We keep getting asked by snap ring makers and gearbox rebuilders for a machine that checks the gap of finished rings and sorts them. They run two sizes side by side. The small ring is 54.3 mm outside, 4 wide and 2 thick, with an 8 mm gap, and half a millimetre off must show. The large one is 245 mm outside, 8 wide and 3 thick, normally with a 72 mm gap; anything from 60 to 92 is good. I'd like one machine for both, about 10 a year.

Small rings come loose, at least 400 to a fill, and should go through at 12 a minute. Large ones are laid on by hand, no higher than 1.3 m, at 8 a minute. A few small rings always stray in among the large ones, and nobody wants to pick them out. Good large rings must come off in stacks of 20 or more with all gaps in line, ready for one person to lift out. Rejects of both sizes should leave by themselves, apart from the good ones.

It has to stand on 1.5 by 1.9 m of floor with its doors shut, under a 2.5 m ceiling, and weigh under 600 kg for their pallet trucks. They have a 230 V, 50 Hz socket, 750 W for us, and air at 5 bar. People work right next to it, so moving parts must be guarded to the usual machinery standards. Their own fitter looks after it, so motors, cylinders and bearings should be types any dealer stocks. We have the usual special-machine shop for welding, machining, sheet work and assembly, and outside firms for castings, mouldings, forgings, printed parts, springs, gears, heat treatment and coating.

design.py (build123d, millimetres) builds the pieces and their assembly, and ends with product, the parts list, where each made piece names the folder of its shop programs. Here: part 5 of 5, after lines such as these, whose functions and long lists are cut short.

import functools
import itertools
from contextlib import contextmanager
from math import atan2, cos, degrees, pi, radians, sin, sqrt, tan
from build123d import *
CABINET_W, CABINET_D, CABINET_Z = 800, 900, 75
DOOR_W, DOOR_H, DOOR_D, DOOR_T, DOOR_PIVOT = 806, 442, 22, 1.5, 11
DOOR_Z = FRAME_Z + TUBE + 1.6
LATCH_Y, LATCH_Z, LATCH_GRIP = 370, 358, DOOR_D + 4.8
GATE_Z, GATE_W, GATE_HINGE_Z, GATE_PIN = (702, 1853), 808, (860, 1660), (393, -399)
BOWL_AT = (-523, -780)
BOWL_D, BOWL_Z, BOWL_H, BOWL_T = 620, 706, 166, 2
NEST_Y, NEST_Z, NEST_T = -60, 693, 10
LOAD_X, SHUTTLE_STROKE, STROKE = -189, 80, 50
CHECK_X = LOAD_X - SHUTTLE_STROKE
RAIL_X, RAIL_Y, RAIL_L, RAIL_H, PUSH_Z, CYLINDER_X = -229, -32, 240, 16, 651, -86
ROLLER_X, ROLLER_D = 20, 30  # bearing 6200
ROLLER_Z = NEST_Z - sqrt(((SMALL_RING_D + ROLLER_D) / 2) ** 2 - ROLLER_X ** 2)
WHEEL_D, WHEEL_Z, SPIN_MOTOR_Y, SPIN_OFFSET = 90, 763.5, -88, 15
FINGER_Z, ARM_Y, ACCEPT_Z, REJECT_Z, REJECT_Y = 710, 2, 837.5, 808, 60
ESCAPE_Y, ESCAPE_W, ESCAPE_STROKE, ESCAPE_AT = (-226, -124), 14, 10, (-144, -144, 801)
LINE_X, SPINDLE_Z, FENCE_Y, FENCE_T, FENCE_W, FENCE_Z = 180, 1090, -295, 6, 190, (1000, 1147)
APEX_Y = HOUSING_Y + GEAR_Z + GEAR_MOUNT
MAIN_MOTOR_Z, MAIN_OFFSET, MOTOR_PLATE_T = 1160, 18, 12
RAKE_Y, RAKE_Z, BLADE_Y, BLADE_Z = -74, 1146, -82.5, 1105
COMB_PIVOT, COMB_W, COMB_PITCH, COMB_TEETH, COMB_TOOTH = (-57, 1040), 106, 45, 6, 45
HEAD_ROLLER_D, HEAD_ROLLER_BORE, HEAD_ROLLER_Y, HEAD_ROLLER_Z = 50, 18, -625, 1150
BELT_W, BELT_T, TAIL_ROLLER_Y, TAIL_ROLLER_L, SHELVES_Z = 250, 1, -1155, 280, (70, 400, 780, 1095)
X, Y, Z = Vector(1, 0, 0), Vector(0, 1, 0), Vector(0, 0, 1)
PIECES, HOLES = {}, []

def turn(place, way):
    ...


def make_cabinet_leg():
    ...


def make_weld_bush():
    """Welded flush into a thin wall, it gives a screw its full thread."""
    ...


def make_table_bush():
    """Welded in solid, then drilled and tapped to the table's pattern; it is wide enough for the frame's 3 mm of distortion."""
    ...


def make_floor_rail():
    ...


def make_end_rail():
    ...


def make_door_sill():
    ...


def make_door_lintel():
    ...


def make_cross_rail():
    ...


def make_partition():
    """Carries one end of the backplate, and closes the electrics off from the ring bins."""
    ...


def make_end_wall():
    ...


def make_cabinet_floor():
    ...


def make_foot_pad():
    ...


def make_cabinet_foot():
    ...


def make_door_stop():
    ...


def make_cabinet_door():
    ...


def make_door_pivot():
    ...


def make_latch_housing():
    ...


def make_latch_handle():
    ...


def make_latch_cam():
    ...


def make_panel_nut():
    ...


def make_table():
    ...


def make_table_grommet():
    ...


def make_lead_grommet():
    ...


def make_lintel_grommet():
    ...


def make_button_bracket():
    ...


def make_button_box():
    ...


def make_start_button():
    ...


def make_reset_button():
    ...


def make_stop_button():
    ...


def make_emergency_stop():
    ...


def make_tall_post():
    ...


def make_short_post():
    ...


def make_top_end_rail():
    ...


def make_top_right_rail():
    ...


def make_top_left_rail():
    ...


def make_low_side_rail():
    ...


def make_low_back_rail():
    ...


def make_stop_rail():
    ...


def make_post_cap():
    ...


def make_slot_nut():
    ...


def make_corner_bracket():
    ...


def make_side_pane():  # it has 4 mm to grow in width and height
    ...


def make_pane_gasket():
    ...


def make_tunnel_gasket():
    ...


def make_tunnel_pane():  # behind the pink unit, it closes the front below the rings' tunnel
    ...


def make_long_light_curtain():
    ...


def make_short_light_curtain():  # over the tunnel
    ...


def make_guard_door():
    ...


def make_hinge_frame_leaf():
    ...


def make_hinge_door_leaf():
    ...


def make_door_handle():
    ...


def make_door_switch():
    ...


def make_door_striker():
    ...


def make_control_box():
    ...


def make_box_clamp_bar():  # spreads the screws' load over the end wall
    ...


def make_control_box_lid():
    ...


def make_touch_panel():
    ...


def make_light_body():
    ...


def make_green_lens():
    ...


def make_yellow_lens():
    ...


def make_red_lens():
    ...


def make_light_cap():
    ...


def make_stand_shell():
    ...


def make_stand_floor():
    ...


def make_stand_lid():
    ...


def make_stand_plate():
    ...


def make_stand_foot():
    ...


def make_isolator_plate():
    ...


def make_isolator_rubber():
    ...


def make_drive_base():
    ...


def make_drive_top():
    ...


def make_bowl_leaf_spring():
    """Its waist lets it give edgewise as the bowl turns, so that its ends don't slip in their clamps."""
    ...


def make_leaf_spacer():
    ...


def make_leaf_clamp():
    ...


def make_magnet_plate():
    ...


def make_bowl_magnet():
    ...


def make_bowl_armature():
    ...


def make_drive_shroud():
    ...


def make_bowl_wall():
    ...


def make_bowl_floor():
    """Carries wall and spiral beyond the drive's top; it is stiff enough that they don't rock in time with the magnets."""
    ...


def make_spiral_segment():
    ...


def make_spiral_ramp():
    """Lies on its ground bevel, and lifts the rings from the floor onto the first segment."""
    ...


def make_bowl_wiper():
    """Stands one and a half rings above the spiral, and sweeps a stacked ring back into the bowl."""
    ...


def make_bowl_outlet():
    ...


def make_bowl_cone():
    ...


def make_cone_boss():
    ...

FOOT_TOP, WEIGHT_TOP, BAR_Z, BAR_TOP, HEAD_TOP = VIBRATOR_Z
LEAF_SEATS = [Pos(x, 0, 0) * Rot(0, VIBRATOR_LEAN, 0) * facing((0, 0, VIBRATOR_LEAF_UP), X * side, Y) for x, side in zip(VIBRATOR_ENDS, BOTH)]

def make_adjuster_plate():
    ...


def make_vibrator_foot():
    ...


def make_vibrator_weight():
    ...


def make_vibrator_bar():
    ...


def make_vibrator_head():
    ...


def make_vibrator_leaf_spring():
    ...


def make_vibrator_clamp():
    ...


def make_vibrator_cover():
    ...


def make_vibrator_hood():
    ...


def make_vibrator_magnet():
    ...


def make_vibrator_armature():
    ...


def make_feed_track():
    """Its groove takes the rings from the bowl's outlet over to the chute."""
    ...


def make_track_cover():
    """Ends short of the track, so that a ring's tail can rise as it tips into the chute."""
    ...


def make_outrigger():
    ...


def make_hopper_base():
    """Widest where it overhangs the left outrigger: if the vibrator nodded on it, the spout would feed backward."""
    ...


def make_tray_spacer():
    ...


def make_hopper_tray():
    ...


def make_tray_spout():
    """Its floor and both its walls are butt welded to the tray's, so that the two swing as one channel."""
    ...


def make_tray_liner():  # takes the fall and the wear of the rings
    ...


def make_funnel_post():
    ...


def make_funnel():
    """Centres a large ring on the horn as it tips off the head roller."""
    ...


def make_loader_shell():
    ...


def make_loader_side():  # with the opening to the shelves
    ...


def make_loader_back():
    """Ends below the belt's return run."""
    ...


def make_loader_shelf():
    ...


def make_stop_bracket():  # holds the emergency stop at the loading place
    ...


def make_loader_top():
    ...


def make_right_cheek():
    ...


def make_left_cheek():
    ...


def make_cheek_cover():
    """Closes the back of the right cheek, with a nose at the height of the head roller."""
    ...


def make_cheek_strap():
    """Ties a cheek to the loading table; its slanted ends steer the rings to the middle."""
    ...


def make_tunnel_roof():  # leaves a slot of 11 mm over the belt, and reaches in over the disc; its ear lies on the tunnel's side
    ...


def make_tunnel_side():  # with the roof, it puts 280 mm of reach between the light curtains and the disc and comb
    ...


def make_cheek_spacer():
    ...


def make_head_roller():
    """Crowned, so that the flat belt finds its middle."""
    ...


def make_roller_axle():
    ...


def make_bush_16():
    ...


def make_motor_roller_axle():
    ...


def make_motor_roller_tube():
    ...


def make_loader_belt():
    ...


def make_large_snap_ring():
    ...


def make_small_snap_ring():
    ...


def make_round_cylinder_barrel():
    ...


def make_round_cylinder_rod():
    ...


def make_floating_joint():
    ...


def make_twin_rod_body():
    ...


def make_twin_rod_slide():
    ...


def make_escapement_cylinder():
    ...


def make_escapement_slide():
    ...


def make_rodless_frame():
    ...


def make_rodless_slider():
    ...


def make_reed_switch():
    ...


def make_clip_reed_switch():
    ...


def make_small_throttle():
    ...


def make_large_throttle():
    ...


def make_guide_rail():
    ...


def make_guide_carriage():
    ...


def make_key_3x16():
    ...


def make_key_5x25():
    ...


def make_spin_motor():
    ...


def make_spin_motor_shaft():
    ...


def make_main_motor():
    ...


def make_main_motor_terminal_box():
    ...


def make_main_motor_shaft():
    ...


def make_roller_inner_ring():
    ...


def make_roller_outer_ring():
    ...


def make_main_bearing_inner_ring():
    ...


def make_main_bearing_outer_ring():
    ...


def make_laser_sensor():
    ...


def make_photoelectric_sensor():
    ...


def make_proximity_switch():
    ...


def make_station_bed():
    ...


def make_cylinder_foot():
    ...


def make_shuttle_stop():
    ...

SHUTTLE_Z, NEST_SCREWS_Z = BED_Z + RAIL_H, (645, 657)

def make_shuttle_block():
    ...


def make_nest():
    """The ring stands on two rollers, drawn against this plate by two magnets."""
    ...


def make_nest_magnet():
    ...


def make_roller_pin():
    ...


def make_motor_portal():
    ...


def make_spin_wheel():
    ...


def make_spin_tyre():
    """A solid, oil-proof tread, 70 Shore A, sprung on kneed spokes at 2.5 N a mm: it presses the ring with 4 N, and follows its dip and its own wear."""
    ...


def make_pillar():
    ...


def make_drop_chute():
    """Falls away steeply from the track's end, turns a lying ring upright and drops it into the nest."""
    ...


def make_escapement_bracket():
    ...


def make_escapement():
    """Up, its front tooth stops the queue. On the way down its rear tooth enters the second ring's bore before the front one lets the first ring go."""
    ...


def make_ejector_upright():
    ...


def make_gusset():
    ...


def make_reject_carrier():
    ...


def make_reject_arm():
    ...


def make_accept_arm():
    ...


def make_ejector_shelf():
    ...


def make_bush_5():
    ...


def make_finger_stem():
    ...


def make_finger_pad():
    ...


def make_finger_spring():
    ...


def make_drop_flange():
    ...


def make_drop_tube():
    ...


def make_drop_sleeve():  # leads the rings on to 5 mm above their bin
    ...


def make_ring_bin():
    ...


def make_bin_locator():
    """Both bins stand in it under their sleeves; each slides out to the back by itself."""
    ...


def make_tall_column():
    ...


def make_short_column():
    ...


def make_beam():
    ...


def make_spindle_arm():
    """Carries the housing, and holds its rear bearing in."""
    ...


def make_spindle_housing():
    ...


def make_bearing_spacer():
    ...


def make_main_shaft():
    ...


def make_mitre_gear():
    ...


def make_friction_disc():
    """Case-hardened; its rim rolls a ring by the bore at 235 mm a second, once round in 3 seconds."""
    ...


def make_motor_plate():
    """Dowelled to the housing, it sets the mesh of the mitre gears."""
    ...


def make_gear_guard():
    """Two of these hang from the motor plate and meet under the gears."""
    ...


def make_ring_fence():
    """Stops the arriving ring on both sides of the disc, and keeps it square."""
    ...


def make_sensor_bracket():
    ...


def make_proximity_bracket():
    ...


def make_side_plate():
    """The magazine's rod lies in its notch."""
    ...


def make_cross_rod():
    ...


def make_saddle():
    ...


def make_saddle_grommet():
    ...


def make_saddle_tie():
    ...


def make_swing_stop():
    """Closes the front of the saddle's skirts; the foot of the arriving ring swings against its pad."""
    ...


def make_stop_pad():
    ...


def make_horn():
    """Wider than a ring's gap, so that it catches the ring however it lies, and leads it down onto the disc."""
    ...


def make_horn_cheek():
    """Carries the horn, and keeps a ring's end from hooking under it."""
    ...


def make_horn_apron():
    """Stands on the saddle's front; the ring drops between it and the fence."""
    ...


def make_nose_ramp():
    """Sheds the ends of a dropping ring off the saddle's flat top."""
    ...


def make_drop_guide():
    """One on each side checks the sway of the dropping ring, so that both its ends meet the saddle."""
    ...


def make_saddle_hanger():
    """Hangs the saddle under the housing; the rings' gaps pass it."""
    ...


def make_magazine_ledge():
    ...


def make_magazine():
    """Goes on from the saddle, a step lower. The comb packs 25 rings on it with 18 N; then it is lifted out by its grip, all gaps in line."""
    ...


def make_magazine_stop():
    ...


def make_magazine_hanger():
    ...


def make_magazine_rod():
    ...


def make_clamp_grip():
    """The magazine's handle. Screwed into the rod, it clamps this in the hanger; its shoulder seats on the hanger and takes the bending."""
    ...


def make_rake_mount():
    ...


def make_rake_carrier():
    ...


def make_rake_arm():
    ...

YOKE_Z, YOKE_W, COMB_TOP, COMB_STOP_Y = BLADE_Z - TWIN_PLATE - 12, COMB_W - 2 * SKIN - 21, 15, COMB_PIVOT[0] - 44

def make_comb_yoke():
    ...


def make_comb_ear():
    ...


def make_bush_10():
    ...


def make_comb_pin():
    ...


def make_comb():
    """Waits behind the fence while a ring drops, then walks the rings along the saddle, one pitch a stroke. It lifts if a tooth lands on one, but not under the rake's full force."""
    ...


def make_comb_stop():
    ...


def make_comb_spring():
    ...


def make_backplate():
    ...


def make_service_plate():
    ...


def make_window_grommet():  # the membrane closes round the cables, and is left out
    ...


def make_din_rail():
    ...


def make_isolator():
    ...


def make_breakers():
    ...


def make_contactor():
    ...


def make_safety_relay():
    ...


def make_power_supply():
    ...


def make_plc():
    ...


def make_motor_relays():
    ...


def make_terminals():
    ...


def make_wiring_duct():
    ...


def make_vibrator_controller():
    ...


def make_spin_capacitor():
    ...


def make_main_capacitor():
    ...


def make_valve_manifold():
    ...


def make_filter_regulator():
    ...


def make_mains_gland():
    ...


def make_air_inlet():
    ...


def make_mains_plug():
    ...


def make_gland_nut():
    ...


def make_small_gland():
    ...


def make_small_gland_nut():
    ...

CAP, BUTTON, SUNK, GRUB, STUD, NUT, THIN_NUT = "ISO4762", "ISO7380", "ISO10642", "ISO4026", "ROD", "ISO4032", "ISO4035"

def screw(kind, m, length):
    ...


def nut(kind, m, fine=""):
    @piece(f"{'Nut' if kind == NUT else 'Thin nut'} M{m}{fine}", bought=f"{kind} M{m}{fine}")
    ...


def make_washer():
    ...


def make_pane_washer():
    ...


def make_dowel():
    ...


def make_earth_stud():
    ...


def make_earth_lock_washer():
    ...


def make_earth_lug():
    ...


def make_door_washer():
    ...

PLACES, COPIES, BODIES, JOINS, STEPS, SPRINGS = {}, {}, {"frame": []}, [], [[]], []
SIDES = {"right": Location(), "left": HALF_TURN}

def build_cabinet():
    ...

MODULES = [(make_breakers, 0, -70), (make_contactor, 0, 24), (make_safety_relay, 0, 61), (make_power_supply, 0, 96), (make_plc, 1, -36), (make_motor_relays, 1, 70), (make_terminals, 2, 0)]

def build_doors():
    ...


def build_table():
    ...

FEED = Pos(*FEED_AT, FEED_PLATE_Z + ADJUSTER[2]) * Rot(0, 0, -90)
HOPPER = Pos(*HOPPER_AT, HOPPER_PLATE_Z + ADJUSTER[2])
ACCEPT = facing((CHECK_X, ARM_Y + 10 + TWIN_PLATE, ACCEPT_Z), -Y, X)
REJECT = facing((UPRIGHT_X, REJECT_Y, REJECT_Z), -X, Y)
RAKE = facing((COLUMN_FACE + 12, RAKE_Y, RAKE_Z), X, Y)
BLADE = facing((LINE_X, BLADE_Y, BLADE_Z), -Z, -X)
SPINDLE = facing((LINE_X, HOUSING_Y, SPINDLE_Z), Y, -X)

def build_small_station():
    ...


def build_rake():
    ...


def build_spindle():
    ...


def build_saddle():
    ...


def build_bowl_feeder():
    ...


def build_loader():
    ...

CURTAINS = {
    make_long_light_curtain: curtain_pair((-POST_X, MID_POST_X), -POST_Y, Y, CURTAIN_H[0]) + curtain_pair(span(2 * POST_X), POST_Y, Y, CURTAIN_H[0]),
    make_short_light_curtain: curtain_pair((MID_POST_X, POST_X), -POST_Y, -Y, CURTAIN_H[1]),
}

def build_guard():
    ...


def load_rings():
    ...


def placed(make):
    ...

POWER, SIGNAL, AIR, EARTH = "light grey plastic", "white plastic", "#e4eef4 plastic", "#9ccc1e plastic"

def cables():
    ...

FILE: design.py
PANEL_WIRES = [  # diameter, kind, height over the backplate, level of the run, and both ends on the backplate
    (6, POWER, 42, 0, (-326, -116), (-326, 89)),  # the isolator's terminals to the breakers
    (4, POWER, 22, 10, (-300, 89), (-140, 67.5)),  # breakers to power supply
    (4, POWER, 30, 10, (-280, 89), (-220, 91)),  # breakers to contactor
    (4, POWER, 22, 212, (-220, 169), (75, 169)),  # contactor to motor relays
    (4, POWER, 36, 10, (-200, 91), (160, 61)),  # contactor to the first vibrator controller
    (4, POWER, 70, 38, (195, 61), (235, 61)),  # and on to the second
    (4, POWER, 70, 38, (265, 61), (305, 61)),  # and third
    (5, POWER, 48, -3, (180, 61), (-300, -116)),  # bowl coils
    (5, POWER, 42, -3, (240, 61), (-280, -116)),  # track coil
    (5, POWER, 36, -3, (300, 61), (-220, -116)),  # tray coil
    (6, POWER, 46, 3, (80, 91), (-260, -116)),  # motor relays to both motors
    (4, POWER, 42, -184, (-75, -142.5), (-200, -144)),  # spin capacitor
    (4, POWER, 48, -178, (-30, -145), (-230, -144)),  # main capacitor
    (3, SIGNAL, 50, 212, (-146, 192.5), (-176, 180)),  # 24 V to the safety relay
    (3, SIGNAL, 50, 212, (-130, 192.5), (-90, 175)),  # 24 V to the PLC
    (3, SIGNAL, 70, 200, (-172, 180), (-210, 169)),  # safety relay to the contactor's coil
    (5, SIGNAL, 47, 0, (-180, 80), (-180, -116)),  # stop circuit and reset
    (3, SIGNAL, 62, 222, (-170, 180), (-70, 175)),  # the safety relay's signal contact to the PLC
    (7, SIGNAL, 38, 0, (-80, 85), (-160, -116)),  # inputs, panel and tower light
    (3, SIGNAL, 40, 195, (30, 175), (66, 169)),  # PLC to the relays' coils
    (3, SIGNAL, 56, 215, (10, 175), (170, 199)),  # the PLC's bus to the first controller
    (3, SIGNAL, 56, 215, (195, 199), (235, 199)),  # and on to the second
    (3, SIGNAL, 56, 215, (265, 199), (305, 199)),  # and third
    (6, SIGNAL, 30, 2, (20, 85), (100, -62)),  # PLC to the six valves
    (4, SIGNAL, 26, 0, (-180, 80), (-180, -102)),  # 24 V through the safety relay's contacts, for the dump valve and the motor roller
]


def joint(name, kind, on, at, axis, limits=None, **more):
    return {"name": name, "type": kind, "on": on, "moves": name, "at": Vector(at), "axis": axis} | ({"range": limits} if limits else {}) | more


def drive(name, by, rated, speed):
    return {"joint": name, "by": by, "rated": rated, "peak": rated, "speed": speed}


if __name__ == "__main__":
    for stage in (build_cabinet, build_doors, build_table, build_small_station, build_rake, build_spindle, build_saddle, load_rings, build_bowl_feeder, build_loader, build_guard):
        stage()

    assembly = Compound(children=[
        *placed(make_cabinet_floor),  # Cabinet floor
        *placed(make_cabinet_leg),  # Cabinet leg
        *placed(make_floor_rail),  # Floor rail
        *placed(make_door_sill),  # Door sill
        *placed(make_cross_rail),  # Cross rail
        *placed(make_weld_bush),  # Weld bush
        *placed(make_end_rail),  # End rail
        *placed(make_door_lintel),  # Door lintel
        *placed(make_table_bush),  # Table bush
        *placed(make_partition),  # Partition
        *placed(make_bin_locator),  # Bin locator
        *placed(make_earth_stud),  # Earth stud
        *placed(make_earth_lock_washer),  # Earth lock washer
        *placed(make_earth_lug),  # Earth lug
        *placed(make_door_stop),  # Door stop
        *placed(make_end_wall),  # End wall
        *placed(make_foot_pad),  # Foot pad
        *placed(make_cabinet_foot),  # Cabinet foot
        *placed(make_mains_gland),  # Mains gland
        *placed(make_gland_nut),  # Gland nut
        *placed(make_air_inlet),  # Air inlet
        *placed(make_small_gland),  # Small gland
        *placed(make_small_gland_nut),  # Small gland nut
        *placed(make_backplate),  # Backplate
        *placed(make_window_grommet),  # Window grommet
        *placed(make_din_rail),  # DIN rail
        *placed(make_breakers),  # Breakers
        *placed(make_contactor),  # Contactor
        *placed(make_safety_relay),  # Safety relay
        *placed(make_power_supply),  # Power supply
        *placed(make_plc),  # PLC
        *placed(make_motor_relays),  # Motor relays
        *placed(make_terminals),  # Terminals
        *placed(make_wiring_duct),  # Wiring duct
        *placed(make_vibrator_controller),  # Vibrator controller
        *placed(make_valve_manifold),  # Valve manifold
        *placed(make_spin_capacitor),  # Spin capacitor
        *placed(make_main_capacitor),  # Main capacitor
        *placed(make_ring_bin),  # Ring bin
        *placed(make_mains_plug),  # Mains plug
        *placed(make_door_washer),  # Door washer
        *placed(make_cabinet_door),  # Cabinet door
        *placed(make_door_pivot),  # Door pivot
        *placed(make_latch_housing),  # Latch housing
        *placed(make_latch_handle),  # Latch handle
        *placed(make_panel_nut),  # Panel nut
        *placed(make_latch_cam),  # Latch cam
        *placed(make_button_bracket),  # Button bracket
        *placed(make_lintel_grommet),  # Lintel grommet
        *placed(make_button_box),  # Button box
        *placed(make_stop_button),  # Stop button
        *placed(make_emergency_stop),  # Emergency stop
        *placed(make_reset_button),  # Reset button
        *placed(make_start_button),  # Start button
        *placed(make_table),  # Table
        *placed(make_tall_post),  # Tall post
        *placed(make_short_post),  # Short post
        *placed(make_tall_column),  # Tall column
        *placed(make_short_column),  # Short column
        *placed(make_beam),  # Beam
        *placed(make_slot_nut),  # Slot nut
        *placed(make_side_plate),  # Side plate
        *placed(make_cross_rod),  # Cross rod
        *placed(make_proximity_bracket),  # Proximity bracket
        *placed(make_proximity_switch),  # Proximity switch
        *placed(make_outrigger),  # Outrigger
        *placed(make_drop_guide),  # Drop guide
        *placed(make_drop_flange),  # Drop flange
        *placed(make_drop_tube),  # Drop tube
        *placed(make_drop_sleeve),  # Drop sleeve
        *placed(make_table_grommet),  # Table grommet
        *placed(make_dowel),  # Dowel
        *placed(make_tunnel_gasket),  # Tunnel gasket
        *placed(make_tunnel_pane),  # Tunnel pane
        *placed(make_station_bed),  # Station bed
        *placed(make_guide_rail),  # Guide rail
        *placed(make_guide_carriage),  # Guide carriage
        *placed(make_nest),  # Nest
        *placed(make_nest_magnet),  # Nest magnet
        *placed(make_roller_inner_ring),  # Roller inner ring
        *placed(make_roller_outer_ring),  # Roller outer ring
        *placed(make_roller_pin),  # Roller pin
        *placed(make_shuttle_block),  # Shuttle block
        *placed(make_floating_joint),  # Floating joint
        *placed(make_shuttle_stop),  # Shuttle stop
        *placed(make_cylinder_foot),  # Cylinder foot
        *placed(make_round_cylinder_barrel),  # Round cylinder barrel
        *placed(make_round_cylinder_rod),  # Round cylinder rod
        *placed(make_large_throttle),  # Large throttle
        *placed(make_clip_reed_switch),  # Clip reed switch
        *placed(make_pillar),  # Pillar
        *placed(make_drop_chute),  # Drop chute
        *placed(make_ejector_upright),  # Ejector upright
        *placed(make_gusset),  # Gusset
        *placed(make_rodless_frame),  # Rodless frame
        *placed(make_rodless_slider),  # Rodless slider
        *placed(make_small_throttle),  # Small throttle
        *placed(make_reed_switch),  # Reed switch
        *placed(make_reject_arm),  # Reject arm
        *placed(make_bush_5),  # Bush 5
        *placed(make_finger_stem),  # Finger stem
        *placed(make_finger_spring),  # Finger spring
        *placed(make_finger_pad),  # Finger pad
        *placed(make_reject_carrier),  # Reject carrier
        *placed(make_ejector_shelf),  # Ejector shelf
        *placed(make_twin_rod_body),  # Twin-rod body
        *placed(make_twin_rod_slide),  # Twin-rod slide
        *placed(make_accept_arm),  # Accept arm
        *placed(make_motor_portal),  # Motor portal
        *placed(make_spin_motor),  # Spin motor
        *placed(make_spin_motor_shaft),  # Spin motor shaft
        *placed(make_key_3x16),  # Key 3x16
        *placed(make_spin_wheel),  # Spin wheel
        *placed(make_spin_tyre),  # Spin tyre
        *placed(make_sensor_bracket),  # Sensor bracket
        *placed(make_laser_sensor),  # Laser sensor
        *placed(make_photoelectric_sensor),  # Photoelectric sensor
        *placed(make_vibrator_weight),  # Vibrator weight
        *placed(make_vibrator_magnet),  # Vibrator magnet
        *placed(make_vibrator_leaf_spring),  # Vibrator leaf spring
        *placed(make_vibrator_bar),  # Vibrator bar
        *placed(make_vibrator_armature),  # Vibrator armature
        *placed(make_vibrator_clamp),  # Vibrator clamp
        *placed(make_vibrator_foot),  # Vibrator foot
        *placed(make_adjuster_plate),  # Adjuster plate
        *placed(make_vibrator_head),  # Vibrator head
        *placed(make_vibrator_hood),  # Vibrator hood
        *placed(make_lead_grommet),  # Lead grommet
        *placed(make_vibrator_cover),  # Vibrator cover
        *placed(make_escapement_bracket),  # Escapement bracket
        *placed(make_escapement_cylinder),  # Escapement cylinder
        *placed(make_escapement_slide),  # Escapement slide
        *placed(make_escapement),  # Escapement
        *placed(make_feed_track),  # Feed track
        *placed(make_track_cover),  # Track cover
        *placed(make_rake_mount),  # Rake mount
        *placed(make_rake_carrier),  # Rake carrier
        *placed(make_rake_arm),  # Rake arm
        *placed(make_comb_yoke),  # Comb yoke
        *placed(make_comb_ear),  # Comb ear
        *placed(make_bush_10),  # Bush 10
        *placed(make_comb_pin),  # Comb pin
        *placed(make_comb_spring),  # Comb spring
        *placed(make_comb),  # Comb
        *placed(make_comb_stop),  # Comb stop
        *placed(make_spindle_housing),  # Spindle housing
        *placed(make_main_shaft),  # Main shaft
        *placed(make_main_bearing_inner_ring),  # Main bearing inner ring
        *placed(make_main_bearing_outer_ring),  # Main bearing outer ring
        *placed(make_bearing_spacer),  # Bearing spacer
        *placed(make_key_5x25),  # Key 5x25
        *placed(make_mitre_gear),  # Mitre gear
        *placed(make_spindle_arm),  # Spindle arm
        *placed(make_ring_fence),  # Ring fence
        *placed(make_friction_disc),  # Friction disc
        *placed(make_motor_plate),  # Motor plate
        *placed(make_main_motor),  # Main motor
        *placed(make_main_motor_terminal_box),  # Main motor terminal box
        *placed(make_main_motor_shaft),  # Main motor shaft
        *placed(make_gear_guard),  # Gear guard
        *placed(make_saddle),  # Saddle
        *placed(make_magazine_ledge),  # Magazine ledge
        *placed(make_saddle_tie),  # Saddle tie
        *placed(make_swing_stop),  # Swing stop
        *placed(make_horn_apron),  # Horn apron
        *placed(make_nose_ramp),  # Nose ramp
        *placed(make_horn_cheek),  # Horn cheek
        *placed(make_horn),  # Horn
        *placed(make_stop_pad),  # Stop pad
        *placed(make_saddle_grommet),  # Saddle grommet
        *placed(make_saddle_hanger),  # Saddle hanger
        *placed(make_magazine),  # Magazine
        *placed(make_magazine_stop),  # Magazine stop
        *placed(make_magazine_hanger),  # Magazine hanger
        *placed(make_magazine_rod),  # Magazine rod
        *placed(make_clamp_grip),  # Clamp grip
        *placed(make_large_snap_ring),  # Large snap ring
        *placed(make_small_snap_ring),  # Small snap ring
        *placed(make_stand_floor),  # Stand floor
        *placed(make_stand_shell),  # Stand shell
        *placed(make_stand_lid),  # Stand lid
        *placed(make_stand_foot),  # Stand foot
        *placed(make_stand_plate),  # Stand plate
        *placed(make_isolator_plate),  # Isolator plate
        *placed(make_isolator_rubber),  # Isolator rubber
        *placed(make_drive_base),  # Drive base
        *placed(make_magnet_plate),  # Magnet plate
        *placed(make_bowl_magnet),  # Bowl magnet
        *placed(make_drive_top),  # Drive top
        *placed(make_bowl_armature),  # Bowl armature
        *placed(make_bowl_leaf_spring),  # Bowl leaf spring
        *placed(make_leaf_spacer),  # Leaf spacer
        *placed(make_leaf_clamp),  # Leaf clamp
        *placed(make_drive_shroud),  # Drive shroud
        *placed(make_bowl_floor),  # Bowl floor
        *placed(make_bowl_wall),  # Bowl wall
        *placed(make_spiral_ramp),  # Spiral ramp
        *placed(make_spiral_segment),  # Spiral segment
        *placed(make_bowl_wiper),  # Bowl wiper
        *placed(make_bowl_outlet),  # Bowl outlet
        *placed(make_cone_boss),  # Cone boss
        *placed(make_bowl_cone),  # Bowl cone
        *placed(make_hopper_base),  # Hopper base
        *placed(make_service_plate),  # Service plate
        *placed(make_funnel_post),  # Funnel post
        *placed(make_isolator),  # Isolator
        *placed(make_filter_regulator),  # Filter regulator
        *placed(make_tray_spacer),  # Tray spacer
        *placed(make_hopper_tray),  # Hopper tray
        *placed(make_tray_spout),  # Tray spout
        *placed(make_tray_liner),  # Tray liner
        *placed(make_funnel),  # Funnel
        *placed(make_loader_shell),  # Loader shell
        *placed(make_loader_side),  # Loader side
        *placed(make_loader_shelf),  # Loader shelf
        *placed(make_stop_bracket),  # Stop bracket
        *placed(make_loader_back),  # Loader back
        *placed(make_loader_top),  # Loader top
        *placed(make_motor_roller_axle),  # Motor roller axle
        *placed(make_motor_roller_tube),  # Motor roller tube
        *placed(make_cheek_strap),  # Cheek strap
        *placed(make_left_cheek),  # Left cheek
        *placed(make_right_cheek),  # Right cheek

        *placed(make_cheek_cover),  # Cheek cover
        *placed(make_cheek_spacer),  # Cheek spacer
        *placed(make_head_roller),  # Head roller
        *placed(make_bush_16),  # Bush 16
        *placed(make_roller_axle),  # Roller axle
        *placed(make_loader_belt),  # Loader belt
        *placed(make_tunnel_side),  # Tunnel side
        *placed(make_tunnel_roof),  # Tunnel roof
        *placed(make_low_side_rail),  # Low side rail
        *placed(make_low_back_rail),  # Low back rail
        *placed(make_corner_bracket),  # Corner bracket
        *placed(make_door_switch),  # Door switch
        *placed(make_stop_rail),  # Stop rail
        *placed(make_hinge_frame_leaf),  # Hinge frame leaf
        *placed(make_hinge_door_leaf),  # Hinge door leaf
        *placed(make_guard_door),  # Guard door
        *placed(make_washer),  # Washer
        *placed(make_pane_washer),  # Pane washer
        *placed(make_door_handle),  # Door handle
        *placed(make_door_striker),  # Door striker
        *placed(make_control_box),  # Control box
        *placed(make_box_clamp_bar),  # Box clamp bar
        *placed(make_control_box_lid),  # Control box lid
        *placed(make_touch_panel),  # Touch panel
        *placed(make_pane_gasket),  # Pane gasket
        *placed(make_long_light_curtain),  # Long light curtain
        *placed(make_short_light_curtain),  # Short light curtain
        *placed(make_side_pane),  # Side pane
        *placed(make_top_end_rail),  # Top end rail
        *placed(make_top_right_rail),  # Top right rail
        *placed(make_top_left_rail),  # Top left rail
        *placed(make_post_cap),  # Post cap
        *placed(make_light_body),  # Light body
        *placed(make_green_lens),  # Green lens
        *placed(make_yellow_lens),  # Yellow lens
        *placed(make_red_lens),  # Red lens
        *placed(make_light_cap),  # Light cap
        *placed(screw(BUTTON, 4, 6)),  # Button screw M4x6
        *placed(screw(BUTTON, 4, 8)),  # Button screw M4x8
        *placed(screw(BUTTON, 4, 12)),  # Button screw M4x12
        *placed(screw(BUTTON, 4, 25)),  # Button screw M4x25
        *placed(screw(BUTTON, 5, 10)),  # Button screw M5x10
        *placed(screw(BUTTON, 5, 14)),  # Button screw M5x14
        *placed(screw(BUTTON, 5, 16)),  # Button screw M5x16
        *placed(screw(BUTTON, 6, 12)),  # Button screw M6x12
        *placed(screw(BUTTON, 6, 14)),  # Button screw M6x14
        *placed(screw(BUTTON, 6, 16)),  # Button screw M6x16
        *placed(screw(BUTTON, 6, 30)),  # Button screw M6x30
        *placed(screw(BUTTON, 8, 16)),  # Button screw M8x16
        *placed(screw(BUTTON, 8, 20)),  # Button screw M8x20
        *placed(screw(CAP, 3, 12)),  # Cap screw M3x12
        *placed(screw(CAP, 3, 20)),  # Cap screw M3x20
        *placed(screw(CAP, 4, 12)),  # Cap screw M4x12
        *placed(screw(CAP, 4, 16)),  # Cap screw M4x16
        *placed(screw(CAP, 4, 30)),  # Cap screw M4x30
        *placed(screw(CAP, 5, 12)),  # Cap screw M5x12
        *placed(screw(CAP, 5, 18)),  # Cap screw M5x18
        *placed(screw(CAP, 5, 25)),  # Cap screw M5x25
        *placed(screw(CAP, 5, 40)),  # Cap screw M5x40
        *placed(screw(CAP, 6, 16)),  # Cap screw M6x16
        *placed(screw(CAP, 6, 18)),  # Cap screw M6x18
        *placed(screw(CAP, 6, 22)),  # Cap screw M6x22
        *placed(screw(CAP, 6, 25)),  # Cap screw M6x25
        *placed(screw(CAP, 6, 30)),  # Cap screw M6x30
        *placed(screw(CAP, 6, 35)),  # Cap screw M6x35
        *placed(screw(CAP, 6, 65)),  # Cap screw M6x65
        *placed(screw(CAP, 6, 75)),  # Cap screw M6x75
        *placed(screw(CAP, 6, 80)),  # Cap screw M6x80
        *placed(screw(CAP, 8, 16)),  # Cap screw M8x16
        *placed(screw(CAP, 8, 25)),  # Cap screw M8x25
        *placed(screw(CAP, 8, 45)),  # Cap screw M8x45
        *placed(screw(CAP, 8, 85)),  # Cap screw M8x85
        *placed(screw(CAP, 10, 35)),  # Cap screw M10x35
        *placed(screw(CAP, 12, 65)),  # Cap screw M12x65
        *placed(screw(SUNK, 4, 16)),  # Countersunk screw M4x16
        *placed(screw(SUNK, 4, 20)),  # Countersunk screw M4x20
        *placed(screw(SUNK, 5, 16)),  # Countersunk screw M5x16
        *placed(screw(SUNK, 5, 20)),  # Countersunk screw M5x20
        *placed(screw(SUNK, 5, 50)),  # Countersunk screw M5x50
        *placed(screw(SUNK, 6, 20)),  # Countersunk screw M6x20
        *placed(screw(SUNK, 8, 25)),  # Countersunk screw M8x25
        *placed(screw(SUNK, 8, 30)),  # Countersunk screw M8x30
        *placed(screw(SUNK, 8, 40)),  # Countersunk screw M8x40
        *placed(screw(SUNK, 10, 20)),  # Countersunk screw M10x20
        *placed(screw(SUNK, 10, 50)),  # Countersunk screw M10x50
        *placed(screw(GRUB, 4, 10)),  # Set screw M4x10
        *placed(screw(GRUB, 5, 10)),  # Set screw M5x10
        *placed(screw(STUD, 10, 100)),  # Stud M10x100
        *placed(screw(STUD, 10, 120)),  # Stud M10x120
        *placed(screw(STUD, 12, 120)),  # Stud M12x120
        *placed(nut(NUT, 4)),  # Nut M4
        *placed(nut(NUT, 5)),  # Nut M5
        *placed(nut(NUT, 8)),  # Nut M8
        *placed(nut(NUT, 12)),  # Nut M12
        *placed(nut(THIN_NUT, 6)),  # Thin nut M6
        *placed(nut(THIN_NUT, 10)),  # Thin nut M10
        *placed(nut(THIN_NUT, 10, "x1.25")),  # Thin nut M10x1.25
        *placed(nut(THIN_NUT, 16)),  # Thin nut M16
    ])

    throw = turn(LEAF_SEATS[0], Z)
    product = {
        "name": "Snap ring sorting machine",
        "yearly": 10,

        "pieces": PIECES,
        "bodies": BODIES,
        "joins": JOINS,  # a grommet's "snap" is its rubber lip behind the sheet
        "joints": [
            joint("bowl", "hinge", "frame", (*BOWL_AT, BOWL_Z), Z, [-0.3, 0.3]),  # leaning leaf springs, no hinge: it swings up to 1.5 mm at the rim and lifts 1 as it does
            joint("track", "slide", "frame", FEED.position + Z * BAR_Z, turn(FEED, throw), [-0.4, 0.4]),  # track and tray swing on two leaf springs each, without a slideway
            joint("tray", "slide", "frame", HOPPER.position + Z * BAR_Z, throw, [-0.4, 0.4]),
            joint("escapement", "slide", "frame", ESCAPE_AT, -Z, [0, ESCAPE_STROKE]),
            joint("shuttle", "slide", "frame", (CHECK_X, RAIL_Y, SHUTTLE_Z), X, [0, SHUTTLE_STROKE]),
            joint("left roller", "hinge", "shuttle", (CHECK_X - ROLLER_X, NEST_Y, ROLLER_Z), Y),
            joint("right roller", "hinge", "shuttle", (CHECK_X + ROLLER_X, NEST_Y, ROLLER_Z), Y),
            joint("spin wheel", "hinge", "frame", (CHECK_X, SPIN_MOTOR_Y, WHEEL_Z), Y),
            joint("accept", "slide", "frame", ACCEPT.position, -Y, [0, STROKE]),
            joint("accept finger", "slide", "accept", (CHECK_X, ARM_Y, FINGER_Z), Y, [0, 20]),
            joint("reject", "slide", "frame", REJECT.position, -Y, [0, STROKE]),
            joint("reject finger", "slide", "reject", (LOAD_X, ARM_Y, FINGER_Z), Y, [0, 20]),
            joint("motor gear", "hinge", "frame", (LINE_X, APEX_Y, MAIN_MOTOR_Z), Z),
            joint("main shaft", "hinge", "frame", SPINDLE.position, Y),
            joint("rake", "slide", "frame", RAKE.position, Y, [0, STROKE]),
            joint("blade", "slide", "rake", BLADE.position, -Z, [0, STROKE]),
            joint("comb", "hinge", "blade", (LINE_X, *COMB_PIVOT), -X, [0, 11], after={"blade": STROKE}),
            joint("tail roller", "hinge", "frame", (LINE_X, TAIL_ROLLER_Y, HEAD_ROLLER_Z), -X),
            joint("head roller", "hinge", "frame", (LINE_X, HEAD_ROLLER_Y, HEAD_ROLLER_Z), -X),
            joint("guard door", "hinge", "frame", (*GATE_PIN, GATE_HINGE_Z[0]), -Z, [0, 177], holds_by=["Door switch-1", "Door striker-1"]),
            *(joint(f"{name} door", "hinge", "frame", (side * Pos(CABINET_W / 2 - DOOR_PIVOT, DOOR_PIVOT - DOOR_W / 2, DOOR_Z)).position, -Z, [0, 119], after={f"{name} latch": 90}) for name, side in SIDES.items()),
            *(joint(f"{name} latch", "hinge", f"{name} door", (side * Pos(CABINET_W / 2, LATCH_Y, LATCH_Z)).position, turn(side, X), [0, 90], holds_by=[f"Latch housing-{k}", f"Latch handle-{k}"]) for k, (name, side) in enumerate(SIDES.items(), 1)),
        ],
        "couples": [
            {"follows": "main shaft", "drive": "motor gear", "ratio": 1, "between": ["Mitre gear-1", "Mitre gear-2"]},
            {"follows": "head roller", "drive": "tail roller", "between": ["Head roller-1", "Motor roller tube-1"], "belt": "Loader belt-1"},
        ],
        "drives": [
            drive("bowl", ["Bowl magnet-1", "Bowl armature-1"], 25, 44),
            drive("track", ["Vibrator magnet-1", "Vibrator armature-1"], 80, 125),
            drive("tray", ["Vibrator magnet-2", "Vibrator armature-2"], 80, 125),
            drive("escapement", ["Escapement cylinder-1", "Escapement slide-1"], 78, 100),
            drive("shuttle", ["Round cylinder barrel-1", "Round cylinder rod-1"], 245, 200),
            drive("spin wheel", ["Spin motor-1", "Spin motor shaft-1"], 4.5, 225),
            drive("accept", ["Twin-rod body-1", "Twin-rod slide-1"], 200, 200),
            drive("reject", ["Rodless frame-1", "Rodless slider-1"], 39, 200),
            drive("motor gear", ["Main motor-1", "Main motor shaft-1"], 7.6, 450),
            drive("tail roller", ["Motor roller axle-1", "Motor roller tube-1"], 2.5, 340),
            drive("rake", ["Rodless frame-2", "Rodless slider-2"], 39, 150),
            drive("blade", ["Twin-rod body-2", "Twin-rod slide-2"], 200, 200),
        ],
        "tools": [
            {"on": "Nest-1", "at": [CHECK_X, NEST_Y, NEST_Z], "payload_kg": 0.15},
            {"on": "Comb yoke-1", "at": [LINE_X, BLADE_Y, YOKE_Z], "payload_kg": 2},  # the drag of a full magazine's rings
        ],
        "springs": SPRINGS,  # a leaf spring is clamped to both bodies, and listed with the frame
        # 230 V 50 Hz, 5.4 A: plug, 3 x 1.5 mm2 cord, outside isolator, terminals, breaker C10. Then, each behind a C4:
        #   the 24 V supply; by the contactor, two relays with run capacitors for the spin motor (0.25 A) and main motor (0.85 A), 4 x 0.75 mm2 each;
        #   by the contactor, three controllers for the bowl's coils (3 A peak), the track's and the tray's coil (0.3 A each), 3 x 0.75 mm2 each.
        # Earth, 1.5 mm2: terminals to backplate and frame, frame to table and both doors; motors and feeder drives by a core of their own cables, the bowl's to a lug on its base.
        # 24 V, 4.1 A of the supply's 5 A: PLC, safety relay, light curtains (three 4 mm leads, three 3 mm links), touch panel (7 mm cable), tower light (4 mm), six valves (6 mm), dump valve (6 mm), relay coils,
        #   motor roller (1.5 A peak, with its run signal in a 5 mm cable).
        # PLC inputs: eleven reed switches (twin leads), laser sensor, start and stop of both boxes (7 mm),
        #   the safety relay's signal contact. The laser and the drop sensor take the two fast inputs.
        # Three emergency stops, the door switch (4 mm) and the light curtains lie in the safety relay's two channels; it drops the contactor, cuts the motor roller and vents the air.
        #   The blue button of either box closes its reset input.
        # Air, 5 bar: filter regulator, inlet, manifold, and two tubes to each of the six cylinders.
        "cables": cables(),
        "order": STEPS[0],
        "show": [
            {"move": {"shuttle": SHUTTLE_STROKE, "blade": STROKE, "motor gear": 180, "bowl": 0.14, "track": 0.4, "tray": 0.4}, "seconds": 0.8},
            {"move": {"escapement": ESCAPE_STROKE, "rake": STROKE, "motor gear": 360, "bowl": -0.14, "track": -0.4, "tray": -0.4}, "seconds": 0.8},
            {"move": {"escapement": 0, "shuttle": 0, "blade": 0, "tail roller": 140, "motor gear": 540, "bowl": 0.14, "track": 0.4, "tray": 0.4}, "seconds": 0.8},
            {"move": {"spin wheel": 220, "reject": STROKE, "tail roller": 280, "motor gear": 945, "bowl": -0.14, "track": -0.4, "tray": -0.4}, "seconds": 1.8},
            {"move": {"spin wheel": 315, "rake": 0, "reject": 0, "motor gear": 1125, "bowl": 0.14, "track": 0.4, "tray": 0.4}, "seconds": 0.8},
            {"move": {"shuttle": SHUTTLE_STROKE, "blade": STROKE, "motor gear": 1305, "bowl": -0.14, "track": -0.4, "tray": -0.4}, "seconds": 0.8},
            {"move": {"accept": STROKE, "escapement": ESCAPE_STROKE, "rake": STROKE, "motor gear": 1485, "bowl": 0, "track": 0, "tray": 0}, "seconds": 0.8},
        ],
        "spec": {"grams": 410000, "size": [1315, None, 2220], "volts": 230, "watts": 750},
    }
